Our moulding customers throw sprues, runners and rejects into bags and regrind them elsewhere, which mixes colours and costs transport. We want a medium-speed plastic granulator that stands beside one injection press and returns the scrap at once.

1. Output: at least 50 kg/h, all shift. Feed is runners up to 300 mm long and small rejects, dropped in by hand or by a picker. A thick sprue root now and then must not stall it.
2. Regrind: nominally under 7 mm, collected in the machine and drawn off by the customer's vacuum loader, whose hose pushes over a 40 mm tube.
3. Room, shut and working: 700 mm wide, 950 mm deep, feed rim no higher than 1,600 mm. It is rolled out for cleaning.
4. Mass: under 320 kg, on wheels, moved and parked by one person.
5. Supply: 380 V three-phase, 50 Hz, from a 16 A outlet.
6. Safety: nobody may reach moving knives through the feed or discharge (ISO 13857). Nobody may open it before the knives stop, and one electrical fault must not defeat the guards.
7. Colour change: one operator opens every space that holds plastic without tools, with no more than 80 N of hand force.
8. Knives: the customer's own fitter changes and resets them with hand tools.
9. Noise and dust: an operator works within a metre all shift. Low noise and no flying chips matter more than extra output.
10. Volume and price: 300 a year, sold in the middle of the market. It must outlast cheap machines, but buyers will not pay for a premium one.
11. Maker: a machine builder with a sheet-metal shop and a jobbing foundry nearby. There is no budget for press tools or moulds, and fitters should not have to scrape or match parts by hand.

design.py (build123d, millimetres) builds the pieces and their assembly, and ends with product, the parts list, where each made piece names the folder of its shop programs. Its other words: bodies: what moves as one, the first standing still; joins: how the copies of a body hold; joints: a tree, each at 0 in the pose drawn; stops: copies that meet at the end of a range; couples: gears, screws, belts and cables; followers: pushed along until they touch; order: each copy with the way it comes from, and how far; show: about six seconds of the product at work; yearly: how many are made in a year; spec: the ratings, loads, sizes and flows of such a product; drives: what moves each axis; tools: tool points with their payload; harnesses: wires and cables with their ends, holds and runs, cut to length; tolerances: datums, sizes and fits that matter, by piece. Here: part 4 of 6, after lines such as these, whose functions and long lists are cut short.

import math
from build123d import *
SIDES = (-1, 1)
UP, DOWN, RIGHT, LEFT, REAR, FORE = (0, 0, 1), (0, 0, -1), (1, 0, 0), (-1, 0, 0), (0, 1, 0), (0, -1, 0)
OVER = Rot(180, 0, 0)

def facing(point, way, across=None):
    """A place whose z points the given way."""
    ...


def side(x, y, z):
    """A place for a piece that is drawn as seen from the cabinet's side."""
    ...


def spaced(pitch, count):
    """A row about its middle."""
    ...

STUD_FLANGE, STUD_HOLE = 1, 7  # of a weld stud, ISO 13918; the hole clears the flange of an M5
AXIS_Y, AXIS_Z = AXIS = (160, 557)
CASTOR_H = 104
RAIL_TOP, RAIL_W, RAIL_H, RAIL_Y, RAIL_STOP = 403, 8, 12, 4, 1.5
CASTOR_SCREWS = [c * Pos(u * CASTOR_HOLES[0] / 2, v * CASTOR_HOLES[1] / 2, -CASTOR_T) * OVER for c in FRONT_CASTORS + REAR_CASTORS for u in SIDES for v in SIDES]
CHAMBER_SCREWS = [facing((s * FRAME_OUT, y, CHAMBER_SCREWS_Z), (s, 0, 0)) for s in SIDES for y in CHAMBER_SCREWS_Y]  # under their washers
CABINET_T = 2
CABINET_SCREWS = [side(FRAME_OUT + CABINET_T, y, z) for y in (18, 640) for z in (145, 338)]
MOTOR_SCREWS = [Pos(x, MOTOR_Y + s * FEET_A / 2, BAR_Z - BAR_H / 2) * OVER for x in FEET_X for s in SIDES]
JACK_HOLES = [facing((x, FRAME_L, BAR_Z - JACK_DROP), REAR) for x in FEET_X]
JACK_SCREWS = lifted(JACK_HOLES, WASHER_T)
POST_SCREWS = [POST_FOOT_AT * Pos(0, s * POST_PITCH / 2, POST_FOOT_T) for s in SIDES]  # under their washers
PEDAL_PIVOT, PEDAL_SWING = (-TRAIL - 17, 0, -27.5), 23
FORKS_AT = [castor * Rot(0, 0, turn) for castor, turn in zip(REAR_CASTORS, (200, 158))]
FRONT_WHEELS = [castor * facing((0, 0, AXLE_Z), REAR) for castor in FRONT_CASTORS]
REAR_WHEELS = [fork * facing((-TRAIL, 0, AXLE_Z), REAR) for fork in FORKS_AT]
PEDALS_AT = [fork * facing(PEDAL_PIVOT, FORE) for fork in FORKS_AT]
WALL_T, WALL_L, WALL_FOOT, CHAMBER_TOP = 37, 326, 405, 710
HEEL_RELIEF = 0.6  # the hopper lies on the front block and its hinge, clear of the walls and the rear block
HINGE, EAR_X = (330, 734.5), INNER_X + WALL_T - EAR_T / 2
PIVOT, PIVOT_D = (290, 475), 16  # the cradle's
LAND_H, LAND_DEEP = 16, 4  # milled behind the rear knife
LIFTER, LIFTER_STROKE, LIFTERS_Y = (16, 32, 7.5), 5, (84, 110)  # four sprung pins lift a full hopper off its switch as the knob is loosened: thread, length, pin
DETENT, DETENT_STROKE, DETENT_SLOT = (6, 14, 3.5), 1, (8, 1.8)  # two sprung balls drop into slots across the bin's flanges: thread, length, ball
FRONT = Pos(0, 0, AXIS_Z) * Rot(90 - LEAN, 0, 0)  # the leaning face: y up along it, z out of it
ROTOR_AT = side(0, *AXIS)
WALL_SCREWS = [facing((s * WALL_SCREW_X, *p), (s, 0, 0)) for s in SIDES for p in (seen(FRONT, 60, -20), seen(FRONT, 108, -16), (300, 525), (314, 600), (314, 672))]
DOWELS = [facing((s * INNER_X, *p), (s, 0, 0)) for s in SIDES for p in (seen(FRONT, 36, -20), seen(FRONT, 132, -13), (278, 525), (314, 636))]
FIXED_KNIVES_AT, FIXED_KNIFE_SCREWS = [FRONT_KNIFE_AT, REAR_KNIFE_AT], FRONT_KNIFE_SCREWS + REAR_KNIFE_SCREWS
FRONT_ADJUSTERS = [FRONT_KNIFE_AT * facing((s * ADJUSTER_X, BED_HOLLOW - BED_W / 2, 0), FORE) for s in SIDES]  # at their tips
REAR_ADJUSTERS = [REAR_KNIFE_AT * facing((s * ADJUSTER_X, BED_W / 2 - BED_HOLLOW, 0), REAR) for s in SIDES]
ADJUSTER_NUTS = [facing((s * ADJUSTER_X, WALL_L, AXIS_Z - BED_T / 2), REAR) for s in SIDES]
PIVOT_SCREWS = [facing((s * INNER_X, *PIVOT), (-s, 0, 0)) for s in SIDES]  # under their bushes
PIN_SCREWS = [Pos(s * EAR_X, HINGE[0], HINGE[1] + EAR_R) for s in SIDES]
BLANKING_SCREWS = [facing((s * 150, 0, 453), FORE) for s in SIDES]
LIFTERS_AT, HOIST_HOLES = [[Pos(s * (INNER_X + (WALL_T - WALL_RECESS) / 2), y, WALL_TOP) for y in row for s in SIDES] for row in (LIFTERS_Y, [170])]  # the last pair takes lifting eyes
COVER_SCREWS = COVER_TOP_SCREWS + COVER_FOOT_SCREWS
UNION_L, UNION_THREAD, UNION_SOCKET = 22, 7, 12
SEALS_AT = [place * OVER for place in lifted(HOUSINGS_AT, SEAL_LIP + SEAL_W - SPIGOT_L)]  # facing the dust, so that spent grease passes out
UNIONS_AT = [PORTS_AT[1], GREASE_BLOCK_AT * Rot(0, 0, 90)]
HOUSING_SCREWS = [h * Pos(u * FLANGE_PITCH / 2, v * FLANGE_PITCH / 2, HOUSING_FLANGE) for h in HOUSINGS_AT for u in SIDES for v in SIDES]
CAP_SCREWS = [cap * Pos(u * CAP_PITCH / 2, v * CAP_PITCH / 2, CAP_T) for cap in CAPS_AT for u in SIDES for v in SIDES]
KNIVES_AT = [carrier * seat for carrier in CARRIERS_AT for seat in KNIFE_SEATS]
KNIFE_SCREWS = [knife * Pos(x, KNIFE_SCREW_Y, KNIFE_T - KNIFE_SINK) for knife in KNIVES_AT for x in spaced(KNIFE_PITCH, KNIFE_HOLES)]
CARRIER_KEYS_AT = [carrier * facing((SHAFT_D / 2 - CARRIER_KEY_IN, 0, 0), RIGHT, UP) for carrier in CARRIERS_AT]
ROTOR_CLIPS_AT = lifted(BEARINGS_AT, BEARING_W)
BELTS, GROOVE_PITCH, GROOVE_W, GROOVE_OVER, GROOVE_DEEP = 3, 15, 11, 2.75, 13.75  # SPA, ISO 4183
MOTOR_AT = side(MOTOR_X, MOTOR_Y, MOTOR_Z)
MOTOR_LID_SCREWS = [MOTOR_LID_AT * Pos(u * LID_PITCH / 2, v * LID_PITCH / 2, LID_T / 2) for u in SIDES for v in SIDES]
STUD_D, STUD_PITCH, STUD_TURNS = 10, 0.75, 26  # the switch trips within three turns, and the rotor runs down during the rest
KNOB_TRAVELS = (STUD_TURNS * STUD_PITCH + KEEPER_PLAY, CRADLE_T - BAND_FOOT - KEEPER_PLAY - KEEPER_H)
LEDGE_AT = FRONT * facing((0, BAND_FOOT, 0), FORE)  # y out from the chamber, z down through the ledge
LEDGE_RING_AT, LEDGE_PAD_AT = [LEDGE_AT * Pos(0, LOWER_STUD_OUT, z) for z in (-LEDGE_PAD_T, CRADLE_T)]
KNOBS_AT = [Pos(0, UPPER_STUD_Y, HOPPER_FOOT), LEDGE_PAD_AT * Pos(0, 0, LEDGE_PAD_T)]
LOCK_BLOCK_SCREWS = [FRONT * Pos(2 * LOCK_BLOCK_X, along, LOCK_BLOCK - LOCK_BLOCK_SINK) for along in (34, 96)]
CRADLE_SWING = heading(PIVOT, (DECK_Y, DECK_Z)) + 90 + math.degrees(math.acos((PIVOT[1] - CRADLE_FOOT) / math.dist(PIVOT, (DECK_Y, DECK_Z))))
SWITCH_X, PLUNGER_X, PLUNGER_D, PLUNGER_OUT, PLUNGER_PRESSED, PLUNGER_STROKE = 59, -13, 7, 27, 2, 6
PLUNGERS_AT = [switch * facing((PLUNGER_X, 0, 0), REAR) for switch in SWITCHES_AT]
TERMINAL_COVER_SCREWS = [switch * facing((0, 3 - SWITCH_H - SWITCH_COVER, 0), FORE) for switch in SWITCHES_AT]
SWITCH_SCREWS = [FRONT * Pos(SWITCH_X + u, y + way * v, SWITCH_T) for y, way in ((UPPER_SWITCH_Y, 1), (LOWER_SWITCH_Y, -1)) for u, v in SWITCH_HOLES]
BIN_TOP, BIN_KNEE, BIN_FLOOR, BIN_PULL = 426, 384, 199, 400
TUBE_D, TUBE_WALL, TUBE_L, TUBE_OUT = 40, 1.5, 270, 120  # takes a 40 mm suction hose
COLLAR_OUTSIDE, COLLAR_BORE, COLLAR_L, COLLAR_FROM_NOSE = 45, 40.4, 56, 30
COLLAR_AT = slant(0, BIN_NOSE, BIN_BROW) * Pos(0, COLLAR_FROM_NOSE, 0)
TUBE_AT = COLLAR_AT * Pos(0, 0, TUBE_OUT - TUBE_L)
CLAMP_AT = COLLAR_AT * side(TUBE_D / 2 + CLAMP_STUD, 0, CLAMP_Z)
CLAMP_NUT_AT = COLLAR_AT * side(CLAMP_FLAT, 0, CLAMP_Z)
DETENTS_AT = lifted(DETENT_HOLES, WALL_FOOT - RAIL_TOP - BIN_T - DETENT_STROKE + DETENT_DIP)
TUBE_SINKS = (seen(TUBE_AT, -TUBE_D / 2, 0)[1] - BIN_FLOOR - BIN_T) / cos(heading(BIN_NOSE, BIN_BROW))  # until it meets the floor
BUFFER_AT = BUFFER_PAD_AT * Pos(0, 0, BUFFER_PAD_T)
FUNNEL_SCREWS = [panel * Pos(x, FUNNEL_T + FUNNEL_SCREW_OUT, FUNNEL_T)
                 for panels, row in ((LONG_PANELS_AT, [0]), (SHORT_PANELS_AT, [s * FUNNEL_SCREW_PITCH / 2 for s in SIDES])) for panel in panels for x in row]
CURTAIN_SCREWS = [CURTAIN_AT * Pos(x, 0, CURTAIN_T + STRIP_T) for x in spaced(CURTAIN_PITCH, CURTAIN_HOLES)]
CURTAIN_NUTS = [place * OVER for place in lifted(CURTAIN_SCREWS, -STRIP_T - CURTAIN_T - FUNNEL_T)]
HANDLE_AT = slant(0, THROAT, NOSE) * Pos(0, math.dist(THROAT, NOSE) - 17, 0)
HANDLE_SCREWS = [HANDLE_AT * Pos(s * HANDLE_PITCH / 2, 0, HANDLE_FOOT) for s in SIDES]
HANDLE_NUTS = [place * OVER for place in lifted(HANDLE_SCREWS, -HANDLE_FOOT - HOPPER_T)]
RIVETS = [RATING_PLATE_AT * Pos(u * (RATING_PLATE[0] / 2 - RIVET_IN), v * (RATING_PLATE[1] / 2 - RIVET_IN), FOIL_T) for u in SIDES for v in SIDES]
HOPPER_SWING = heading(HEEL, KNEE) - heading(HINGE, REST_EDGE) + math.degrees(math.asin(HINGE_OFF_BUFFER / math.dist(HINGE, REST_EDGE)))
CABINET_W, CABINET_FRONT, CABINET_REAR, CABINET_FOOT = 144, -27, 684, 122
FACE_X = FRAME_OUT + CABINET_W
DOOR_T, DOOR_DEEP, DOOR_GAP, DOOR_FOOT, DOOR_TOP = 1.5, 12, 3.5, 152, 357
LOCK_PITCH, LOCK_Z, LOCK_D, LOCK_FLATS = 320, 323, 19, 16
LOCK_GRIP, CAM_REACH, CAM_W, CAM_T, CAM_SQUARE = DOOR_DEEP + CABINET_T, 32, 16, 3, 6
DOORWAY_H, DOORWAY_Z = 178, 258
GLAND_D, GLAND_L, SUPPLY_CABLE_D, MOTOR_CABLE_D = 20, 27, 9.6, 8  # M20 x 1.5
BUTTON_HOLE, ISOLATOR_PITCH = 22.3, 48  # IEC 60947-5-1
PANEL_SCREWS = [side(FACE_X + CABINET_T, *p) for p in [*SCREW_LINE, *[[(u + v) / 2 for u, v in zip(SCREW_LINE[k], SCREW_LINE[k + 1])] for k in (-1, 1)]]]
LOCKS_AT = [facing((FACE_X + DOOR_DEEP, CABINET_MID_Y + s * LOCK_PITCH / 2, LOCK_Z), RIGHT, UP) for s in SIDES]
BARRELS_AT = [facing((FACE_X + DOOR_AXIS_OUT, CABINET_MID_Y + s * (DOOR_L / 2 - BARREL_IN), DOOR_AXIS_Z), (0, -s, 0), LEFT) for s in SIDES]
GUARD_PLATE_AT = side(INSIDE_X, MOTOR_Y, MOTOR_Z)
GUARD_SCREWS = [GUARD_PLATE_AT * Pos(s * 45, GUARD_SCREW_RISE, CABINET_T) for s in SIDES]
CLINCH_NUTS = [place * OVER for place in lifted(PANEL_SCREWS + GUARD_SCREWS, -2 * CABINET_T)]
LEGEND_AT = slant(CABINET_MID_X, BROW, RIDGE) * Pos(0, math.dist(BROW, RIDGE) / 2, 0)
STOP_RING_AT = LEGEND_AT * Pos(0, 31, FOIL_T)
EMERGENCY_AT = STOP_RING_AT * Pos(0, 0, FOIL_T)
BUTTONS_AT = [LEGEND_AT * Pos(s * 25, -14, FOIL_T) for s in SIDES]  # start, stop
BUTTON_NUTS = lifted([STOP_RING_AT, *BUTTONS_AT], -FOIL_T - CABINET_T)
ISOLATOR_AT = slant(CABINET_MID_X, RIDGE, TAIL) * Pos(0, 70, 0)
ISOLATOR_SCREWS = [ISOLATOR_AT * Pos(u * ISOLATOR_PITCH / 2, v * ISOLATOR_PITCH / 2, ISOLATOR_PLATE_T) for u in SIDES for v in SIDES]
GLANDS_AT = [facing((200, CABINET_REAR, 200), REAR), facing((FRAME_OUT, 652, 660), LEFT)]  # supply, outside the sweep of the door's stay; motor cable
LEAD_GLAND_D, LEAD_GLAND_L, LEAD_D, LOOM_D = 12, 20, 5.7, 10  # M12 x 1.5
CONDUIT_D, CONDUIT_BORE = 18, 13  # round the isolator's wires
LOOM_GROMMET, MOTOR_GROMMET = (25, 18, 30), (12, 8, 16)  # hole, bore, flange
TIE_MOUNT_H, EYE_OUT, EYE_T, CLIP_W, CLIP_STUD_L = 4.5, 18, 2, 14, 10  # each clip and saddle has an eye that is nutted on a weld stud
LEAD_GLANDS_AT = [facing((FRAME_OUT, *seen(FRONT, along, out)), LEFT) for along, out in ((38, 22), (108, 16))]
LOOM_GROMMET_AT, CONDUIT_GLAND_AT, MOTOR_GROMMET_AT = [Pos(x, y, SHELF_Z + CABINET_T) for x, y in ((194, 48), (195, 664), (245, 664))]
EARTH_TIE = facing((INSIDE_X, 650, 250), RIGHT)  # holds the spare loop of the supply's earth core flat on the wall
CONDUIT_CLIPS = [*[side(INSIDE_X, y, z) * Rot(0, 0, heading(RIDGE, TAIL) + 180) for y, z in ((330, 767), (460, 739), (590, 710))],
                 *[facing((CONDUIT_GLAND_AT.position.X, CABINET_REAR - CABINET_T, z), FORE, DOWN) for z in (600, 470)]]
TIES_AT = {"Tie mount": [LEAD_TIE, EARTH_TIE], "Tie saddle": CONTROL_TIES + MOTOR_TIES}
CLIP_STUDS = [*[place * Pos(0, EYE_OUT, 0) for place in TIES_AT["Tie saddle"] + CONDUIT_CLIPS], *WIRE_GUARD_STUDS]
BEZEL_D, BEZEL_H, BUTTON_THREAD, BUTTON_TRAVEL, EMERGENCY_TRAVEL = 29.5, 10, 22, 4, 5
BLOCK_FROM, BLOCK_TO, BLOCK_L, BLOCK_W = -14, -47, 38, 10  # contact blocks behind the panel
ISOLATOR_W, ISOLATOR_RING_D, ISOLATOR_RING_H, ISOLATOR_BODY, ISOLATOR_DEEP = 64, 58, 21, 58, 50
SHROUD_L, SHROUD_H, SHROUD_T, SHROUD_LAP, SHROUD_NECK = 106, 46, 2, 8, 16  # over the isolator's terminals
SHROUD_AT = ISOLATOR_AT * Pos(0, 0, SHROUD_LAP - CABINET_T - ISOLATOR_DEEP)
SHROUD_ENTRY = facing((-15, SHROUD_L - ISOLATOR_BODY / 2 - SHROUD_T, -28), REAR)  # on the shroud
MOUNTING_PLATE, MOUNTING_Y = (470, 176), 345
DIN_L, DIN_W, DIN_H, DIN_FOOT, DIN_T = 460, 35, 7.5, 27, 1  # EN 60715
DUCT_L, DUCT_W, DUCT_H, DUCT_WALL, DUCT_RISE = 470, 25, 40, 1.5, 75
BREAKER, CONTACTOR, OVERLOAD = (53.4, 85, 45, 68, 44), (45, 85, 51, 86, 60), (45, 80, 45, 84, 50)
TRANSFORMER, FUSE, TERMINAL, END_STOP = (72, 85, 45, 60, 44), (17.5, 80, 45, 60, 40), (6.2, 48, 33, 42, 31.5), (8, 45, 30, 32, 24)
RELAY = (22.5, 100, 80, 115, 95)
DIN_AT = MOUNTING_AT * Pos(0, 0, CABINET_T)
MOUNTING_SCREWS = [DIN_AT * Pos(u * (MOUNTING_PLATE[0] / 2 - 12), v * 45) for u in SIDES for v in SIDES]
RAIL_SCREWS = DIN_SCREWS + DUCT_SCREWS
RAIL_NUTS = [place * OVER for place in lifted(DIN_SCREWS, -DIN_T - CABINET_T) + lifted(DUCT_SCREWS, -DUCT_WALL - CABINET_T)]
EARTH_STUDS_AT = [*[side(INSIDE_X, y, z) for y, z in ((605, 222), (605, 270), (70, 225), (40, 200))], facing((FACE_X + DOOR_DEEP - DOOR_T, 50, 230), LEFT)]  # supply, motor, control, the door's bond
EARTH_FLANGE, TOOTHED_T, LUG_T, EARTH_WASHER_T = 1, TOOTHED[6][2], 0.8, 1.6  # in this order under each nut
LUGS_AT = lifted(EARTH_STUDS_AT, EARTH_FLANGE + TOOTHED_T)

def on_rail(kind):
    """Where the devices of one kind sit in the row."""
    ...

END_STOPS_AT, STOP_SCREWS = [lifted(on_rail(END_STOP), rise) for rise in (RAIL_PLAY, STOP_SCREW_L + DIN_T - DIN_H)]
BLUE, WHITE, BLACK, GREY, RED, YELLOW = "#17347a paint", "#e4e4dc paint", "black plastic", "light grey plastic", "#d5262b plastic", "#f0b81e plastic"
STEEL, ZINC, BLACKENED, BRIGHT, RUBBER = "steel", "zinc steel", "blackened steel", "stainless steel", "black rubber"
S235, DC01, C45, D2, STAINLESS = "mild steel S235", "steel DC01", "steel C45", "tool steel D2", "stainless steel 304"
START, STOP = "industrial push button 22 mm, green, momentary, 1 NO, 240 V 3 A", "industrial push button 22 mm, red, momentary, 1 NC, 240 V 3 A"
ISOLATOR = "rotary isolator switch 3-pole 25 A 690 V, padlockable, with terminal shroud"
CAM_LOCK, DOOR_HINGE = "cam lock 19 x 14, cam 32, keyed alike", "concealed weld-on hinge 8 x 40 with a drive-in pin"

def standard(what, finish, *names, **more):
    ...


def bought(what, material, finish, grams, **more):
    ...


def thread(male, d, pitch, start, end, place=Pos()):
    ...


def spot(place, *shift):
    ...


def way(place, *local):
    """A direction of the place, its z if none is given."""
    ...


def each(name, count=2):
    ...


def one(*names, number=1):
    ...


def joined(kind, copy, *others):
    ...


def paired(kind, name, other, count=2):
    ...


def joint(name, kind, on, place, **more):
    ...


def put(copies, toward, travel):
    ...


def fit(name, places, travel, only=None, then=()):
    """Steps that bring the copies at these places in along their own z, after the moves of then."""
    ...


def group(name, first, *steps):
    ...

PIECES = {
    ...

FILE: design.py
    "Start barrel": bought(START, "zinc", "chrome", 25, threads=[thread(True, BUTTON_THREAD, 1, -1, BLOCK_FROM)]),
    "Start button": bought(START, "PA6", "#13a05a plastic", 3),
    "Start contact": bought(START, "PA6", BLACK, 18),
    "Stop barrel": bought(STOP, "zinc", "chrome", 25, threads=[thread(True, BUTTON_THREAD, 1, -1, BLOCK_FROM)]),
    "Stop button": bought(STOP, "PA6", RED, 3),
    "Stop contact": bought(STOP, "PA6", BLACK, 18),
    "Button nut": bought("panel nut M22x1", "PA6", BLACK, 1.5, threads=[thread(False, BUTTON_THREAD, 1, 0, -5)]),
    "Stop ring": bought("emergency stop backing ring 54, yellow", "PC", YELLOW, 1.2),
    "Isolator plate": bought(ISOLATOR, "PA6", YELLOW, 28),
    "Isolator knob": bought(ISOLATOR, "PA6", RED, 30),
    "Isolator body": bought(ISOLATOR, "PA6", BLACK, 140, threads=[thread(False, 4, 0.7, 0, -12, Pos(u * ISOLATOR_PITCH / 2, v * ISOLATOR_PITCH / 2)) for u in SIDES for v in SIDES]),
    "Isolator shroud": bought(ISOLATOR, "PA6", GREY, 55),
    "Lock barrel": bought(CAM_LOCK, "zinc", "chrome", 20, threads=[thread(True, LOCK_D, 1, 0, -DOOR_DEEP)]),
    "Lock plug": bought(CAM_LOCK, "zinc", "chrome", 17, threads=[thread(False, 4, 0.7, -LOCK_GRIP - CAM_T + 0.2, 6 - LOCK_GRIP)]),
    "Lock cam": bought(CAM_LOCK, STEEL, ZINC, 11),
    "Lock nut": bought(CAM_LOCK, STEEL, ZINC, 3, threads=[thread(False, LOCK_D, 1, 0, -3)]),
    "Door hinge fixed half": bought(DOOR_HINGE, STEEL, BLUE, 8.2),
    "Door hinge pin": bought(DOOR_HINGE, STEEL, ZINC, 4.5),
    "Door hinge moving half": bought(DOOR_HINGE, STEEL, BLUE, 5.8),
    "Door gasket": bought("self-adhesive hollow D seal 8 x 13, EPDM, 1660 long", "rubber EPDM", RUBBER, 100),
    **{name: bought("cable gland M20x1.5, nylon, 6 to 12", "PA6", BLACK, 12, threads=[thread(True, GLAND_D, 1.5, 0, -8)]) for name in ("Supply gland", "Motor cable gland")},
    "Tie mount": bought("self-adhesive cable tie mount 20 x 20", "PA6", "white plastic", 0.9),
    "Tie saddle": bought("screw-fixed cable tie saddle, eye 7", "PA6", BLACK, 1.3),
    "Conduit clip": bought("rubber-lined steel P clip 18, eye 7", STEEL, ZINC, 11),
    "Conduit gland": bought("conduit gland M20x1.5, nylon, for conduit 18", "PA6", BLACK, 9, threads=[thread(True, GLAND_D, 1.5, 0, -8)]),
    "Clip stud": bought("weld stud ISO 13918 PT M5x10", STEEL, "copper", 1.6, threads=[thread(True, 5, 0.8, STUD_FLANGE, CLIP_STUD_L)]),
    **{name: bought("serrated flange nut DIN 6923 M5", STEEL, ZINC, 1.8, threads=[thread(False, 5, 0.8, 0, 5)]) for name in ("Clip nut", "Curtain nut")},
    "Gland nut": bought("gland lock nut M20x1.5", "PA6", BLACK, 2, threads=[thread(False, GLAND_D, 1.5, 0, -5)]),
    "Lead gland": bought("cable gland M12x1.5, nylon, 3.5 to 7", "PA6", BLACK, 3.9, threads=[thread(True, LEAD_GLAND_D, 1.5, 0, -8)]),
    "Lead gland nut": bought("gland lock nut M12x1.5", "PA6", BLACK, 1, threads=[thread(False, LEAD_GLAND_D, 1.5, 0, -5)]),
    **{name: bought(f"rubber grommet for a {hole} mm hole, {hole} x {bore}, 2 mm panel", "rubber", RUBBER, grams, flexible=True)
       for name, (hole, bore, _), grams in (("Loom grommet", LOOM_GROMMET, 2.6), ("Motor grommet", MOTOR_GROMMET, 1))},
    "DIN rail": bought("DIN rail 35 x 7.5, 460 long", STEEL, ZINC, 160),
    "Circuit breaker": bought("circuit breaker 3-pole C16 400 V", "PA6", GREY, 350),
    "Contactor": bought("contactor 3-pole 12 A with 1 NO and 1 NC mirror contact, coil 24 V AC", "PA6", "dark grey plastic", 340),
    "Safety relay": bought("two-channel safety relay 24 V AC 4 VA, cross-fault and feedback monitoring, 2 NO, rail mounted", "PA6", YELLOW, 193),
    "Overload relay": bought("thermal overload relay 7 to 10 A, 1 NC, rail mounted", "PA6", "dark grey plastic", 220),
    "Control transformer": bought("control transformer 380/24 V 40 VA, rail mounted", "PA6", GREY, 900),
    "Fuse holder": bought("rail fuse holder 10 x 38 with fuse 2 A 500 V", "PA6", GREY, 60),
    "Terminal": bought("feed-through screw terminal 4 mm2 32 A 800 V, rail mounted", "PA6", "grey plastic", 10),
    "End stop": bought("screw-type rail end clamp 8, M4", "PA6", "grey plastic", 10, threads=[thread(False, 4, 0.7, 0, END_STOP[3])]),
    "Wire duct": bought("slotted wiring duct 25 x 40, 470 long", "PVC", "grey plastic", 75),
    "Duct lid": bought("slotted wiring duct 25 x 40, 470 long", "PVC", "grey plastic", 32),
    "Earth stud": bought("earthing weld stud M6x20 with 14 flange", STEEL, "copper", 5, threads=[thread(True, 6, 1, EARTH_FLANGE, 20)]),
    **standard("ISO4017 M6x8 with thread lock", ZINC, "Funnel screw"),
    **standard("ISO4017 M8x12", ZINC, "Cabinet screw"),
    **standard("ISO4017 M8x12 with thread lock", ZINC, "Castor screw"),
    **standard("ISO4017 M10x35 with thread lock", ZINC, "Pivot screw"),
    **standard("ISO4017 M10x70", ZINC, "Motor screw"),
    **standard("ISO4762 M4x30 with thread lock", ZINC, "Switch screw"),
    **standard("ISO4762 M5x16", ZINC, "Motor lid screw"),
    **standard("ISO4762 M5x25", ZINC, "Curtain screw"),
    **standard("ISO4762 M6x12 with thread lock", ZINC, "Cover screw", "Mounting screw"),
    **standard("ISO4762 M6x16 with thread lock", BLACKENED, "Handle screw"),
    **standard("ISO4762 M8x16 with thread lock", ZINC, "Post screw"),
    **standard("ISO4762 M8x25", BLUE, "Cap screw"),
    **standard("ISO4762 M8x45 class 12.9", BLACKENED, "Lock block screw"),
    **standard("ISO4762 M10x16 with thread lock", ZINC, "Deck screw"),
    **standard("ISO4762 M10x30 with thread lock", ZINC, "Chamber screw"),
    **standard("ISO4762 M10x25 class 12.9 with thread lock", BLACKENED, "Rotor knife screw"),
    **standard("ISO4762 M10x40 class 12.9 with thread lock", BLACKENED, "Fixed knife screw"),
    **standard("ISO4762 M10x30 class 12.9", BLUE, "Housing screw"),
    **standard("ISO4762 M10x35", BLUE, "Wall screw"),
    **standard("ISO7380 M4x6 with thread lock", ZINC, "Rail screw", "Cam screw"),
    **standard("ISO7380 M4x16", ZINC, "Isolator screw", "Switch cover screw"),
    **standard("ISO7380 M5x8", BLACKENED, "Panel screw"),
    **standard("ISO7380 M5x8 with thread lock", BLACKENED, "Guard screw"),
    **standard("ISO4026 M4x25", ZINC, "End stop screw"),
    **standard("ISO4026 M6x8 with thread lock", ZINC, "Blanking screw", "Pin screw"),
    **standard("ISO4026 M8x12 with thread lock", BLACKENED, "Front adjuster"),
    **standard("ISO4026 M8x35", BLACKENED, "Rear adjuster"),
    **standard("ISO4017 M10x60", ZINC, "Jack screw"),
    **standard("ISO2338 8x24", STEEL, "Dowel"),
    **standard("ISO4032 M6", ZINC, "Earth nut"),
    **standard("ISO4032 M6", BRIGHT, "Clamp nut", material=STAINLESS),
    **standard("ISO4032 M8", ZINC, "Adjuster nut"),
    **standard("ISO4032 M10", ZINC, "Jack nut"),
    **standard("ISO7089 M6", ZINC, "Earth washer"),
    **standard("ISO7089 M8", ZINC, "Post washer"),
    **standard("ISO7089 M10", ZINC, "Chamber washer", "Deck washer", "Jack washer"),
    **standard("CLINCH M4", ZINC, "Rail nut"),
    **standard("CLINCH M5", ZINC, "Clinch nut"),
    **standard("CLINCH M6", ZINC, "Handle nut"),
}

EARTH_POINT, DOOR_STUD = ("Earth stud", "Earth lock washer", "Earth washer", "Earth nut"), len(EARTH_STUDS_AT)
HOPPER_SIDES, HOPPER_PLATES = one("Left hopper side", "Right hopper side"), one("Hopper front", "Hopper back", "Hopper baffle", "Hopper apron", "Roof frame", "Hopper roof")
KNOB_PARTS, LIFTERS = ("Star knob", "Lock screw", "Knob pin", "Stud nut"), range(1, len(LIFTERS_AT) + 1)
GUARD_NUTS = (len(CLIP_STUDS) - 1, len(CLIP_STUDS))

BODIES = {
    "frame": ["Left frame side-1"],
    "rotor": [*one("Rotor shaft", "Tab washer", "Round nut", "Pulley key", "Flywheel pulley", "Flywheel taper bush"), *each("Flywheel bush screw"), *each("Rotor circlip"),
              *each("Knife carrier"), *each("Carrier key"), *each("End disc"), *each("Bearing inner ring"), *each("Rotor knife", len(KNIVES_AT)), *each("Rotor knife screw", len(KNIFE_SCREWS))],
    "motor": [*one("Motor shaft", "Motor pulley", "Motor taper bush"), *each("Motor bush screw")],
    "hopper": [*one("Hopper flange", "Funnel front", "Funnel back", "Curtain", "Curtain strip", "Handle", "Rating plate", "Buffer pad", "Buffer stud", "Buffer"), *HOPPER_SIDES, *HOPPER_PLATES,
               *each("Hinge knuckle"), *each("Funnel side"), *each("Handle screw"), *each("Handle nut"), *each("Rivet", len(RIVETS)),
               *each("Funnel screw", len(FUNNEL_SCREWS)), *each("Curtain screw", len(CURTAIN_SCREWS)), *each("Curtain nut", len(CURTAIN_NUTS))],
    "cradle": [*one("Cradle front", "Cradle back", "Cradle rib", "Cradle ledge", "Ledge pad", "Ledge ring", "Screen"), *each("Cradle cheek"), *each("Cradle gusset")],
    "hopper knob": one(*KNOB_PARTS),
    "cradle knob": one(*KNOB_PARTS, number=2),
    "hopper switch": ["Switch plunger-1"],
    "cradle switch": ["Switch plunger-2"],
    "bin": one("Bin shell", "Bin front", "Bin back", "Tube collar", "Clamp nut"),
    "tube": ["Suction tube-1"],
    "tube clamp": ["Clamp knob-1"],
    "door": [*one("Electrical door", "Door gasket"), *each("Door stay"), *one(*EARTH_POINT, number=DOOR_STUD), *each("Door hinge moving half"), *each("Lock barrel"), *each("Lock nut")],
    "start": ["Start button-1"],
    "stop": ["Stop button-1"],
    "emergency stop": ["Emergency stop head-1"],
    "isolator": ["Isolator knob-1"],
    **{f"lock {k}": one("Lock plug", "Lock cam", "Cam screw", number=k) for k in (1, 2)},
    **{f"lift pin {k}": [f"Lift pin-{k}"] for k in LIFTERS},
    **{f"detent {k}": [f"Detent ball-{k}"] for k in (1, 2)},
    **{f"swivel {k}": [f"Swivel castor fork-{k}"] for k in (1, 2)},
    **{f"brake {k}": [f"Brake pedal-{k}"] for k in (1, 2)},
    **{f"front wheel {k}": one("Front wheel", "Front tyre", number=k) for k in (1, 2)},
    **{f"rear wheel {k}": one("Rear wheel", "Rear tyre", number=k) for k in (1, 2)},
}

RAIL_KINDS = {"End stop": END_STOP, "Terminal": TERMINAL, "Safety relay": RELAY, "Fuse holder": FUSE, "Control transformer": TRANSFORMER,
              "Overload relay": OVERLOAD, "Contactor": CONTACTOR, "Circuit breaker": BREAKER}
ON_RAIL = {f"{name}-{k}": (place, kind) for name, kind in RAIL_KINDS.items() for k, place in enumerate(on_rail(kind), 1)}

JOINS = [
    *joined("weld", "Deck-1", "Left frame side-1", "Right frame side-1", "Rear plate-1"),
    *joined("weld", "Left frame side-1", "Rear plate-1", "Bin rail-1", "Drip tray-1"),
    *joined("weld", "Right frame side-1", "Rear plate-1", "Bin rail-2", "Drip tray-2"),
    *joined("weld", "Rest post-1", "Rest foot-1", "Rest strap-1"),
    *[[f"Dowel-{k}", "Front block-1" if dowel.position.Y < AXIS_Y else "Rear block-1", "press"] for k, dowel in enumerate(DOWELS, 1)],
    *paired("press", "Shaft seal", "Bearing housing"),
    ["Cap seal-1", "Open cap-1", "press"],
    *joined("crimp", "Grease pipe-1", *each("Pipe union")),  # each cap nut closes a cutting ring on the pipe
    *paired("press", "Knob pin", "Lock screw"),
    *paired("press", "Knob pin", "Star knob"),
    *joined("press", "Rotor shaft-1", *each("Bearing inner ring")),
    *joined("snap", "Rotor shaft-1", *each("Rotor circlip")),
    *joined("press", "Flywheel taper bush-1", "Rotor shaft-1", "Flywheel pulley-1"),  # both bushes are slit cones that their screws draw tight
    *joined("press", "Motor taper bush-1", "Motor shaft-1", "Motor pulley-1"),
    *joined("weld", "Cradle front-1", *each("Cradle cheek"), *each("Cradle gusset"), "Cradle rib-1", "Cradle ledge-1"),
    *joined("weld", "Cradle back-1", *each("Cradle cheek"), "Cradle rib-1"),
    *joined("weld", "Cradle ledge-1", "Ledge pad-1", "Ledge ring-1", *each("Cradle gusset")),
    *[["Screen-1", saddle, "rests"] for saddle in (*each("Cradle cheek"), "Cradle rib-1")],
    *joined("weld", "Bin shell-1", "Bin front-1", "Bin back-1"),
    *joined("weld", "Tube collar-1", "Bin front-1", "Clamp nut-1"),
    *joined("weld", "Hopper flange-1", *HOPPER_SIDES, *each("Hinge knuckle"), "Hopper front-1", "Hopper back-1"),
    *[join for plate in HOPPER_SIDES for join in joined("weld", plate, *HOPPER_PLATES)],
    *joined("weld", "Roof frame-1", "Hopper front-1", "Hopper apron-1", "Hopper roof-1"),
    *joined("weld", "Hopper back-1", "Hopper roof-1", "Buffer pad-1"),
    ["Buffer stud-1", "Buffer pad-1", "weld"],
    *[join for panel in each("Funnel side") for join in joined("weld", panel, "Funnel front-1", "Funnel back-1")],
    *[join for plate in one("Left hopper side", "Rating plate") for join in joined("stake", plate, *each("Rivet", len(RIVETS)))],
    *joined("weld", "Cabinet wall-1", *one("Cabinet band", "Cabinet floor", "Cabinet shelf", "Grease block"), *each("Earth stud", DOOR_STUD - 1), *each("Plate boss", 4)),
    *joined("weld", "Cabinet face-1", *one("Cabinet band", "Cabinet floor", "Cabinet shelf"), *each("Door hinge fixed half")),
    *joined("weld", "Cabinet band-1", "Cabinet floor-1", "Cabinet shelf-1"),
    *[join for brace in each("Catch brace") for join in joined("weld", brace, "Cabinet band-1", "Cabinet shelf-1")],
    *joined("weld", "Electrical door-1", *each("Door hinge moving half"), *each("Door stay"), f"Earth stud-{DOOR_STUD}"),
    ["Door gasket-1", "Electrical door-1", "glue"],
    *[[f"Clinch nut-{k + 1}", "Cabinet face-1" if k < len(PANEL_SCREWS) else "Cabinet wall-1", "press"] for k in range(len(CLINCH_NUTS))],
    ["Legend plate-1", "Cabinet band-1", "glue"],
    *joined("snap", "Cabinet shelf-1", "Loom grommet-1", "Motor grommet-1"),
    ["Tie mount-1", "Front block-1", "glue"],
    ["Tie mount-2", "Cabinet wall-1", "glue"],
    *[["Cabinet wall-1" if way(stud)[0] else "Cabinet band-1", f"Clip stud-{k}", "weld"] for k, stud in enumerate(CLIP_STUDS, 1)],
    *joined("press", "Mounting plate-1", *each("Rail nut", len(RAIL_NUTS))),
    *joined("clamp", "DIN rail-1", *each("End stop")),
]

HINGE_AT, PIVOT_AT = facing((0, *HINGE), LEFT), side(0, *PIVOT)
LIDS = ("hopper", "cradle")
KNOB_TURNS = {lid: round(travel / STUD_PITCH * 360) for lid, travel in zip(LIDS, KNOB_TRAVELS)}

JOINTS = [
    joint("rotor", "hinge", "frame", ROTOR_AT * OVER),
    joint("motor", "hinge", "frame", MOTOR_AT * OVER),
    joint("hopper", "hinge", "frame", HINGE_AT, range=[0, round(HOPPER_SWING, 2)], after={"hopper knob.turn": KNOB_TURNS["hopper"]}),
    joint("bin", "slide", "frame", facing((0, AXIS_Y, RAIL_TOP), FORE), range=[0, BIN_PULL], comes_out=True, holds_by=["Detent ball-1", "Bin shell-1"]),
    joint("cradle", "hinge", "frame", PIVOT_AT, range=[0, round(CRADLE_SWING, 2)], after={"bin": BIN_PULL, "cradle knob.turn": KNOB_TURNS["cradle"]}, holds_by=["Star knob-2", "Ledge pad-1"]),
    *[joint(f"{lid} knob", "turn-slide", lid, knob, range={"slide": [0, travel], "turn": [0, KNOB_TURNS[lid]]}) for lid, knob, travel in zip(LIDS, KNOBS_AT, KNOB_TRAVELS)],
    *[joint(f"lift pin {k}", "slide", "frame", lifter, range=[-HEEL_RELIEF, LIFTER_STROKE - HEEL_RELIEF]) for k, lifter in enumerate(LIFTERS_AT, 1)],
    *[joint(f"detent {k}", "slide", "frame", detent, range=[-DETENT_STROKE, 0]) for k, detent in enumerate(DETENTS_AT, 1)],
    joint("hopper switch", "slide", "frame", PLUNGERS_AT[0], range=[PLUNGER_PRESSED - PLUNGER_STROKE, PLUNGER_PRESSED]),
    joint("cradle switch", "slide", "frame", PLUNGERS_AT[1], range=[PLUNGER_PRESSED - PLUNGER_STROKE, PLUNGER_PRESSED]),
    joint("tube clamp", "screw", "bin", CLAMP_AT, pitch=1, range=[0, 8 * 360], comes_out=True),
    joint("tube", "slide", "bin", COLLAR_AT, range=[-round(TUBE_SINKS, 2), TUBE_L - TUBE_OUT + COLLAR_L], comes_out=True, after={"tube clamp": 360}, holds_by=["Clamp knob-1", "Suction tube-1"]),
    *[joint(f"lock {k}", "hinge", "door", lock, range=[0, 90], holds_by=one("Lock plug", "Lock barrel", number=k)) for k, lock in enumerate(LOCKS_AT, 1)],
    joint("door", "hinge", "frame", BARRELS_AT[0], range=[0, 90], after={"lock 1": 90, "lock 2": 90}),
    joint("start", "slide", "frame", BUTTONS_AT[0] * OVER, range=[0, BUTTON_TRAVEL]),
    joint("stop", "slide", "frame", BUTTONS_AT[1] * OVER, range=[0, BUTTON_TRAVEL]),
    joint("emergency stop", "slide", "frame", EMERGENCY_AT * OVER, range=[0, EMERGENCY_TRAVEL], holds_by=one("Emergency stop head", "Emergency stop barrel")),  # it latches, and a twist frees it
    joint("isolator", "hinge", "frame", ISOLATOR_AT, range=[0, 90], holds_by=["Isolator knob-1", "Isolator body-1"]),
    *[joint(f"front wheel {k}", "hinge", "frame", wheel) for k, wheel in enumerate(FRONT_WHEELS, 1)],
    *[joint(f"swivel {k}", "hinge", "frame", fork) for k, fork in enumerate(FORKS_AT, 1)],
    *[joint(f"rear wheel {k}", "hinge", f"swivel {k}", wheel) for k, wheel in enumerate(REAR_WHEELS, 1)],
    *[joint(f"brake {k}", "hinge", f"swivel {k}", pedal, range=[0, PEDAL_SWING], holds_by=one("Brake pedal", "Swivel castor fork", number=k)) for k, pedal in enumerate(PEDALS_AT, 1)],
]

FRAME_STEPS = [
    {"put": ["Left frame side-1"]},
    put("Deck-1", RIGHT, 30),
    put("Rear plate-1", REAR, 30),
    put("Right frame side-1", RIGHT, 30),
    put(each("Bin rail"), UP, 50),
    put(each("Drip tray"), DOWN, 50),
    *[put(one("Fixed castor fork", "Front wheel", "Front tyre", number=k), DOWN, 30) for k in (1, 2)],
    *[put(one("Swivel castor plate", "Swivel castor fork", "Brake pedal", "Rear wheel", "Rear tyre", number=k), DOWN, 30) for k in (1, 2)],
    *[step for k, s in enumerate(SIDES, 1) for step in fit("Castor screw", CASTOR_SCREWS, 12.5, range(k, 17, 2), then=[(-s * 60, 0, 0), (0, 0, -CASTOR_H)])],
]

ROTOR_STEPS = group(
    "rotor unit", "Rotor shaft-1",
    put("End disc-2", LEFT, 360),
    *fit("Carrier key", CARRIER_KEYS_AT, 90, [2]),
    put("Knife carrier-2", LEFT, 350),
    *fit("Carrier key", CARRIER_KEYS_AT, 90, [1]),
    put("Knife carrier-1", LEFT, 220),
    put("End disc-1", LEFT, 80),
    put("Tab washer-1", LEFT, 70),
    put("Round nut-1", LEFT, 70),
    *[{"put": [f"Rotor knife-{k}"], "path": [(0, *way(knife, 0, 0, 70)[1:])]} for k, knife in enumerate(KNIVES_AT, 1)],
    *fit("Rotor knife screw", KNIFE_SCREWS, 70),
)

CRADLE_STEPS = group(
    "cradle unit", "Cradle front-1",
    put([*each("Cradle cheek"), "Cradle rib-1"], REAR, 30),
    put("Cradle back-1", DOWN, 90),
    put(each("Cradle gusset"), FORE, 30),
    *fit("Cradle ledge", [LEDGE_AT], -30),
    *fit("Ledge ring", [LEDGE_RING_AT], -20),
    put("Ledge pad-1", way(FRONT), 50),
    {"put": ["Screen-1"], "turn": {"at": spot(ROTOR_AT), "axis": RIGHT, "angle": 6}, "path": [(0, 6, 12), (0, 0, 110)]},  # slid under the hooks
)

CHAMBER_STEPS = group(
    "chamber unit", "Right side wall-1",
    put("@front block unit", LEFT, 30),
    put("@rear block unit", LEFT, 30),
    put("@rotor unit", LEFT, 420),
    put("Left side wall-1", LEFT, 80),
    *fit("Wall screw", WALL_SCREWS, 60),
    *fit("Blanking screw", BLANKING_SCREWS, 15),
    *[put(one("Lift plunger", "Lift pin", number=k), UP, 40) for k in LIFTERS],
    *[put(one("Bin detent", "Detent ball", number=k), DOWN, 20) for k in (1, 2)],
    put("@housing 1", LEFT, 60),
    put("@housing 2", RIGHT, 120),
    *fit("Housing screw", HOUSING_SCREWS, 60),
    put(one("Bearing outer ring", "Bearing inner ring"), LEFT, 40),
    put(one("Bearing outer ring", "Bearing inner ring", number=2), RIGHT, 100),
    *fit("Rotor circlip", ROTOR_CLIPS_AT, 80),
    put("Blind cap-1", LEFT, 20),
    put("@cap unit", RIGHT, 80),
    *fit("Cap screw", CAP_SCREWS, 40),
    put("Pulley key-1", UP, 20),
    *fit("Fixed knife", FIXED_KNIVES_AT, -190, [1]),
    {"put": ["Fixed knife-2"], "path": [(0, 1.5 - LAND_DEEP, 0), (0, 0, 180)]},
    *[step for name in ("Knife washer", "Fixed knife screw") for step in fit(name, FIXED_KNIFE_SCREWS, 190)],
    *fit("Front adjuster", FRONT_ADJUSTERS, 30),
    *fit("Rear adjuster", REAR_ADJUSTERS, 40),
    *fit("Adjuster nut", ADJUSTER_NUTS, 20),
    put("@cradle unit", DOWN, 160),
    *[step for name in ("Pivot bush", "Pivot screw") for step in fit(name, PIVOT_SCREWS, 40, then=[(0, 0, -100)])],
    put("Lock block-1", way(FRONT), 50),
    *fit("Lock block screw", LOCK_BLOCK_SCREWS, 60),
    put("Stud nut-2", way(FRONT), 50),
    put("@knob 2", way(KNOBS_AT[1]), 60),
    *[put(f"@switch {k}", way(FRONT), 50) for k in (1, 2)],
    *fit("Switch screw", SWITCH_SCREWS, 40),
)

BLOCK_STEPS = [
    group("front block unit", "Front block-1", *fit("Dowel", DOWELS, 20, (1, 2, 5, 6))),
    group("rear block unit", "Rear block-1", *fit("Dowel", DOWELS, 20, (3, 4, 7, 8))),
    *[group(f"switch {k}", one("Interlock switch", "Switch plunger", number=k), *fit("Switch cover", PLUNGERS_AT, -20, [k]), *fit("Switch cover screw", TERMINAL_COVER_SCREWS, 25, [k])) for k in (1, 2)],
    *[group(f"housing {k}", f"Bearing housing-{k}", *fit("Shaft seal", SEALS_AT, -45, [k]), put(inlet, UP, 60)) for k, inlet in enumerate(one("Grease nipple", "Pipe union"), 1)],
    *[group(f"knob {k}", f"Lock screw-{k}", *fit("Star knob", KNOBS_AT, 30, [k]), put(f"Knob pin-{k}", RIGHT, 40)) for k in (1, 2)],
    group("cap unit", "Open cap-1", put("Cap seal-1", LEFT, 20)),
]

HOPPER_STEPS = [
    group("funnel unit", "Funnel back-1", put("Funnel side-1", LEFT, 80), put("Funnel side-2", RIGHT, 80), put("Funnel front-1", FORE, 80),
          put("Curtain-1", DOWN, 30), put("Curtain strip-1", DOWN, 300), *fit("Curtain screw", CURTAIN_SCREWS, 35), *fit("Curtain nut", CURTAIN_NUTS, 70)),
    group("hopper front unit", "Hopper front-1", *fit("Handle nut", HANDLE_NUTS, 20)),
    group("hopper unit", "Hopper flange-1", put(each("Hinge knuckle"), UP, 20), put("Left hopper side-1", UP, 20), put("@hopper front unit", RIGHT, 330),
          put(one("Hopper back", "Hopper baffle", "Hopper apron"), RIGHT, 330), put("Right hopper side-1", RIGHT, 30), put("Roof frame-1", UP, 20), put("Hopper roof-1", UP, 20),
          *[put(copy, way(BUFFER_AT), 30) for copy in one("Buffer pad", "Buffer stud", "Buffer")], put("Rating plate-1", LEFT, 30), *fit("Rivet", RIVETS, 20),
          put("@knob 1", UP, 60), put("Stud nut-1", DOWN, 40), *fit("Handle", [HANDLE_AT], 30), *fit("Handle screw", HANDLE_SCREWS, 50), put("@funnel unit", UP, 290),
          *[{"put": [f"Funnel screw-{k}"], "path": [(0, 0, 11), way(screw, 0, 70, 0)]} for k, screw in enumerate(FUNNEL_SCREWS, 1)]),
]

BIN_STEPS = group("bin unit", "Bin shell-1", put("Bin front-1", FORE, 120), put("Bin back-1", REAR, 160), *fit("Tube collar", [COLLAR_AT], 30),
                  *fit("Clamp nut", [CLAMP_NUT_AT], 20), *fit("Suction tube", [TUBE_AT], 220), *fit("Clamp knob", [CLAMP_AT], 20))

OUT_OF_CABINET = [(CABINET_W, 0, 0)]
CABINET_STEPS = [
    group("switchgear", "Mounting plate-1", *fit("Rail nut", RAIL_NUTS, 10), put(["DIN rail-1", *each("Wire duct")], RIGHT, 20), *fit("Rail screw", RAIL_SCREWS, 50),
          *[put(copy, REAR, DIN_L) for copy in sorted(ON_RAIL, key=lambda copy: ON_RAIL[copy][0].position.Y)], *fit("End stop screw", STOP_SCREWS, 50)),  # the devices also snap on and off from the front
    group("face unit", "Cabinet face-1", *fit("Clinch nut", CLINCH_NUTS, 10, range(1, 8)), put(each("Door hinge fixed half"), RIGHT, 10)),
    group(
        "cabinet unit", "Cabinet wall-1",
        *fit("Clinch nut", CLINCH_NUTS, 10, (8, 9)),
        put(["Cabinet band-1", "Grease block-1", *each("Earth stud", DOOR_STUD - 1), *each("Plate boss", 4)], RIGHT, 30),
        put(["Cabinet floor-1", "Cabinet shelf-1"], RIGHT, 150),
        put(each("Catch brace"), RIGHT, 20),
        *fit("Clip stud", CLIP_STUDS, 15, then=OUT_OF_CABINET),
        put("@face unit", RIGHT, 30),
        put([*each("Lead gland"), "Grease nipple-2"], LEFT, 20),
        *fit("Pipe union", UNIONS_AT, 15, [2], then=OUT_OF_CABINET),
        *fit("Lead gland nut", LEAD_GLANDS_AT, -15, then=[(0, 30, 0), *OUT_OF_CABINET]),
        {"put": one("Loom grommet", "Motor grommet", "Conduit gland"), "path": [(0, 0, 30), (0, -27, 0), *OUT_OF_CABINET]},
        put("Supply gland-1", REAR, 20),
        put("Motor cable gland-1", LEFT, 20),
        *fit("Tie mount", TIES_AT["Tie mount"], 55, [2], then=[(0, -50, 0), *OUT_OF_CABINET]),
        *fit("Gland nut", GLANDS_AT, -15, then=[(0, -50, 12), *OUT_OF_CABINET]),
        {"put": ["Gland nut-3"], "path": [(0, 0, -45), (0, -50, 0), *OUT_OF_CABINET]},
        *fit("Tie saddle", TIES_AT["Tie saddle"], 55, then=OUT_OF_CABINET),
        *fit("Conduit clip", CONDUIT_CLIPS, 55, then=OUT_OF_CABINET),
        *fit("Clip nut", CLIP_STUDS, 55, range(1, GUARD_NUTS[0]), then=OUT_OF_CABINET),
        *fit("Legend plate", [LEGEND_AT], 20),
        *fit("Stop ring", [STOP_RING_AT], 20),
        *[put(button, way(LEGEND_AT), 50) for button in (one("Emergency stop barrel", "Emergency stop head"), one("Start barrel", "Start button"), one("Stop barrel", "Stop button"))],
        *fit("Button nut", BUTTON_NUTS, -40, then=OUT_OF_CABINET),
        *[step for name in ("Start contact", "Stop contact", "Emergency stop contact") for step in fit(name, [LEGEND_AT], -25, then=OUT_OF_CABINET)],
        *fit("Isolator body", [ISOLATOR_AT], -32, then=OUT_OF_CABINET),
        put(one("Isolator plate", "Isolator knob"), way(ISOLATOR_AT), 30),
        *fit("Isolator screw", ISOLATOR_SCREWS, 50),
        put("@switchgear", RIGHT, 150),
        *fit("Mounting screw", MOUNTING_SCREWS, 150),
        *[put(each(name, DOOR_STUD - 1), RIGHT, 150) for name in EARTH_POINT[1:]],
    ),
    group("door unit", "Electrical door-1", put(each("Door hinge moving half"), LEFT, 20), put(each("Door stay"), LEFT, 30),
          *[put(copy, LEFT, 30) for copy in (*one(*EARTH_POINT, number=DOOR_STUD), "Door gasket-1")],
          *[put(one("Lock barrel", "Lock plug", number=k), RIGHT, 30) for k in (1, 2)], *[put(each(name), LEFT, 30) for name in ("Lock nut", "Lock cam", "Cam screw")]),
]

ORDER = [
    *FRAME_STEPS, ROTOR_STEPS, CRADLE_STEPS, *BLOCK_STEPS, CHAMBER_STEPS, BIN_STEPS,
    put("@bin unit", FORE, BIN_PULL),  # it goes in last, past its detents
    put("@chamber unit", UP, 60),
    put(each("Frame shim"), FORE, WALL_L + 10),
    put("Tie mount-1", way(FRONT), 30),
    *fit("Chamber washer", CHAMBER_SCREWS, 40),
    *fit("Chamber screw", CHAMBER_SCREWS, 40),
    put("Rear cover-1", REAR, 40),
    *fit("Cover screw", COVER_SCREWS, 20),
    put(one("Motor housing", "Motor cowl", "Motor shaft"), UP, 380),
    put("Motor cable gland-2", REAR, 70),
    put("Eye bolt-1", UP, 120),
    put(each("Tension bar"), DOWN, 40),
    put(each("Clamp bar"), LEFT, 330),
    *fit("Motor screw", MOTOR_SCREWS, 80),
    put(each("Jack nut"), DOWN, 140),
    *fit("Jack washer", JACK_HOLES, 40),
    *fit("Jack screw", JACK_SCREWS, 70),
    *[put(each(name), UP, 40) for name in ("Deck washer", "Deck screw")],
    group("rest unit", "Rest foot-1", put("Rest post-1", UP, 20), put("Rest strap-1", UP, 40)),
    put("@rest unit", LEFT, 120),
    *[step for name in ("Post washer", "Post screw") for step in fit(name, POST_SCREWS, 30)],
    *CABINET_STEPS,
    put("@cabinet unit", RIGHT, 110),
    *[step for name in ("Cabinet lock washer", "Cabinet screw") for row, rise in (((1, 3), 70), ((2, 4), -110)) for step in fit(name, CABINET_SCREWS, 20, row, then=[(0, 0, rise), *OUT_OF_CABINET])],
    *fit("Motor guard plate", [GUARD_PLATE_AT], 100, then=[(0, -15, 10), *OUT_OF_CABINET]),
    *fit("Guard screw", GUARD_SCREWS, 160),
    *fit("Isolator shroud", [SHROUD_AT], -SHROUD_LAP - 2, then=OUT_OF_CABINET),
    {"put": ["Wire guard-1"], "path": [(0, CLIP_STUD_L + 0.5, 0), (45, 0, 0), (0, 22, 0), *OUT_OF_CABINET]},
    *fit("Clip nut", CLIP_STUDS, 55, GUARD_NUTS, then=OUT_OF_CABINET),
    {"put": ["Grease pipe-1"], "path": [(0, 0, UNION_SOCKET + 3), *OUT_OF_CABINET]},
    {"put": ["Flywheel pulley-1"], "path": [[50, 0, 0], [0, 20, 0], [70, 0, 0]]},
    *[put(copy, RIGHT, 120) for copy in one("Flywheel taper bush", "Motor pulley", "Motor taper bush")],
    put([*each("Flywheel bush screw"), *each("Motor bush screw")], RIGHT, 120),
    {"put": each("V belt", BELTS), "in_place": "wound"},
    put(each("Duct lid"), RIGHT, 110),
    put("Motor box lid-1", UP, 240),
    *fit("Motor lid screw", MOTOR_LID_SCREWS, 240),
    put("Belt panel-1", RIGHT, 20),
    *fit("Panel lock washer", PANEL_SCREWS, 20),
    *fit("Panel screw", PANEL_SCREWS, 20),
    {"put": ["@door unit"], "turn": {"at": [FACE_X, 0, DOORWAY_Z + DOORWAY_H / 2], "axis": FORE, "angle": 2.3},
     "path": [(0.3, 0, -8.2), (4.7, 0, 0), (5, 0, 9), (23, 0, 0), (0, 0, 38), (90, 0, 0)]},  # hooked in by its stays, with the cams turned open
    *fit("Door hinge pin", BARRELS_AT, -60),
    *HOPPER_STEPS,
    put("@hopper unit", UP, 60),
    put("Hinge pin-1", LEFT, 370),
    *fit("Pin screw", PIN_SCREWS, 20),
]

# ---------------------------------------------------------------- wiring

# Supplies
#   380 V three-phase, 50 Hz, 8.5 A, from the works' mains by a 4 x 2.5 cable: terminals, isolator, breaker C16.
#   24 V AC, 1.6 A, from the control transformer, which has two fuses before it and one after; its 0 V is earthed.
# Loads and inputs
#   Motor, 4 kW: breaker, guard contactor, run contactor, overload relay at 8.5 A, 4 x 1.5 cable.
#   Safety relay, 0.2 A: two channels, each through hopper switch, emergency stop and cradle switch (4 x 0.5 leads).
#   It closes only if both channels agree and both contactors have dropped out.
#   Guard contactor's coil, 0.3 A: from one of the relay's outputs.
#   Run contactor's coil, 0.3 A: from the other, through overload contact, stop and start, which its holding contact bridges.
#   The 0.75 control wires share ducts with the mains, and are insulated for it.
PHASES = ("brown", "black", "grey")
MOTOR_AMPS, COIL_AMPS, CHANNEL_AMPS = 8.5, 0.3, 0.03
LEAD_BOW, SPUR, DUCT_MOUTHS = 26, 24, [MOUNTING_Y + s * (DUCT_L / 2 + 10) for s in SIDES]
BOND_LEAN = 20  # the lug on the door leans rearward, so that the earth bond's slack bows away from the front stay
JACKET_IN = 55  # of the supply cable, from the cabinet's rear
CLAMP_DEPTH, RELAY_ROWS = 20, (12, 4)  # of the wire entries, from the rail's face


def entry(copy, s, pitch=0, shift=0, depth=CLAMP_DEPTH):
    """The wire entries in the top (s = 1) or bottom of a device on the rail."""
    place, kind = ON_RAIL[copy]
    return {"on": copy, "by": "ferrule", "at": spot(place, shift, s * kind[1] / 2, depth), "out": way(place, 0, s, 0), "row": REAR, "pitch": pitch, "fitted_in_place": True}


def ring(number, toward):
    lug = LUGS_AT[number - 1]
    return {"on": f"Earth stud-{number}", "by": "ring M6", "at": spot(lug), "out": toward, "row": way(lug)}


def relay_entry(s, *rows):
    """The safety relay has two rows of terminals in its top, and two in its bottom."""
    pins = {pin: entry("Safety relay-1", s, shift=shift, depth=depth)["at"] for row, depth in zip(rows, RELAY_ROWS) for pin, shift in zip(row, spaced(RELAY[0] / 3, 3))}
    return {**entry("Safety relay-1", s, depth=sum(RELAY_ROWS) / 2), "pins": pins}


def tie(place, bundle, aside=0):
    copy = next(f"{name}-{places.index(place) + 1}" for name, places in TIES_AT.items() if place in places)
    return {"tie": copy, "at": spot(place, 0, aside, TIE_MOUNT_H + bundle / 2), "along": way(place, *RIGHT)}


def ties(places, *bundle):
    return {f"t{k}": tie(place, *bundle) for k, place in enumerate(places, 1)}


def gland(copy, place, length=GLAND_L):
    return {"by": copy, "at": spot(place, 0, 0, length - 6), "along": way(place)}


def duct(s, y, depth, outward=0):
    return spot(DIN_AT, y - MOUNTING_Y, s * (DUCT_RISE + outward), depth)


def dressed(start, *via, **more):
    return {"via": [start, 0, *via], "dressed": True, **more}


def trunk(s, depth, start, ends, *names):
    """Breakouts and runs of the wires that go rearward from start along the upper (s = 1) or lower duct."""
    holds, runs = {}, []
    for name in names:
        point = duct(s, ends[name]["at"][1] - SPUR, depth)
        if name == names[-1]:
            runs.append(dressed(*start, point, name))
        else:
            holds[f"at {name}"] = {"at": point, "along": REAR}
            runs += [dressed(*start, f"at {name}"), dressed(f"at {name}", name)]
            start = [f"at {name}"]
    return holds, runs


def behind(copy, place, depth, pitch, across=(0, 1, 0), shift=0):
    return {"on": copy, "by": "ferrule", "at": spot(place, 0, shift, depth), "out": way(place, *DOWN), "row": way(place, *across), "pitch": pitch, "fitted_in_place": True}


def three(net, a, b):
    return [[net.format(k), f"{a}.{k}", f"{b}.{k}", f"2.5 mm2 {colour}", MOTOR_AMPS] for k, colour in enumerate(PHASES, 1)]


def four_core(kind, d, net, a, b):
    cores = [[net.format(k), f"{k}", f"{k}", colour, MOTOR_AMPS] for k, colour in enumerate(PHASES, 1)]
    return {"kind": kind, "d": d, "from": a, "to": b, "cores": [*cores, ["PE", "4", "4", "green-yellow", 0]]}


def supply_harness():
    """The cable keeps its jacket until it has passed the door's stay. It runs on for 5 m beyond its gland"""
    ends = {"mains": {"by": "open", "at": spot(GLANDS_AT[0], 0, 0, 80), "out": FORE}, "strip": {"by": "strip", "at": spot(GLANDS_AT[0], 0, 0, -JACKET_IN), "along": FORE},
            "x": entry("Terminal-10", -1, TERMINAL[0]), "pe": ring(1, REAR)}
    return {"name": "Supply", "ends": ends, "holds": {"gland": gland("Supply gland-1", GLANDS_AT[0]), **ties([EARTH_TIE], 3.7)},
            "runs": [["mains", 59, "gland", 76, "strip"], ["strip", 120, spot(EARTH_TIE, -50, -20, 32), "t1", 80, "pe"],
                     dressed("strip", duct(-1, DUCT_MOUTHS[1], 16), duct(-1, ends["x"]["at"][1] + SPUR, 22), "x", cover="sleeve")],
            "cables": [four_core("4x2.5 cable", SUPPLY_CABLE_D, "L{}", "mains", "strip")],
            "wires": [*three("L{}", "strip", "x"), ["PE", "strip.4", "pe.1", "2.5 mm2 green-yellow"]]}


def isolator_harness():
    """Three of these wires stay live when the isolator is off: a conduit takes all six past the belts."""
    ends = {"x": entry("Terminal-10", 1, TERMINAL[0]), "breaker": entry("Circuit breaker-1", 1, BREAKER[0] / 3),
            **{name: behind("Isolator body-1", ISOLATOR_AT, -CABINET_T - ISOLATOR_DEEP, 14, RIGHT, shift) for name, shift in (("line", -18), ("load", 18))}}
    neck = SHROUD_AT * SHROUD_ENTRY
    conduit = {"neck": {"by": "Isolator shroud-1", "at": spot(neck, 0, 0, SHROUD_NECK / 2), "along": way(neck), "after": "Isolator shroud-1"},
               **{f"c{k}": {"by": f"Conduit clip-{k}", "at": spot(clip, 0, 0, CONDUIT_D / 2 + EYE_T), "along": way(clip, *RIGHT)} for k, clip in enumerate(CONDUIT_CLIPS, 1)},
               "shelf": gland("Conduit gland-1", CONDUIT_GLAND_AT)}
    holds = {**conduit, "fork": {"at": spot(neck, 0, 0, -22), "along": way(neck)}, "at x": {"at": duct(1, ends["x"]["at"][1] + SPUR, 18), "along": FORE}}
    return {"name": "Isolator", "ends": ends, "holds": holds,
            "runs": [dressed("line", "fork"), dressed("load", "fork"), dressed("fork", "neck"), *[dressed(a, b, cover=f"conduit {CONDUIT_BORE}") for a, b in zip(conduit, list(conduit)[1:])],
                     dressed("shelf", spot(CONDUIT_GLAND_AT, 0, 0, -36), duct(1, DUCT_MOUTHS[1], 18), "at x"),
                     dressed("at x", "x"), dressed("at x", duct(1, ends["breaker"]["at"][1] + SPUR, 18), "breaker")],
            "wires": [*three("L{}", "x", "line"), *three("1L{}", "load", "breaker")]}


def poles(copy, s):
    """The three main terminals of a contactor or of the overload relay."""
    return entry(copy, s, *((OVERLOAD[0] / 4, OVERLOAD[0] / 8) if ON_RAIL[copy][1] is OVERLOAD else (CONTACTOR[0] / 5, CONTACTOR[0] / 5)))


def feeder_harness():
    ends = {"fuses": entry("Fuse holder-2", -1, FUSE[0], FUSE[0] / 2), "contactor": poles("Contactor-2", -1), "breaker": entry("Circuit breaker-1", -1, BREAKER[0] / 3)}
    holds, runs = trunk(-1, 31, ["fuses", duct(-1, ends["fuses"]["at"][1] + SPUR, 31)], ends, "contactor", "breaker")
    return {"name": "Feeder", "ends": ends, "holds": holds, "runs": runs,
            "wires": [*three("2L{}", "breaker", "contactor"), *[[f"2L{k}", f"contactor.{k}", f"fuses.{k}", "2.5 mm2 black", 0.1] for k in (1, 2)]]}


def link(name, s, a, b, wires):
    """Wires between the tops (s = 1) or bottoms of two neighbours."""
    return {"name": name, "ends": {"a": a, "b": b}, "runs": [dressed("a", duct(s, a["at"][1], 22), duct(s, b["at"][1], 22), "b")], "wires": wires}
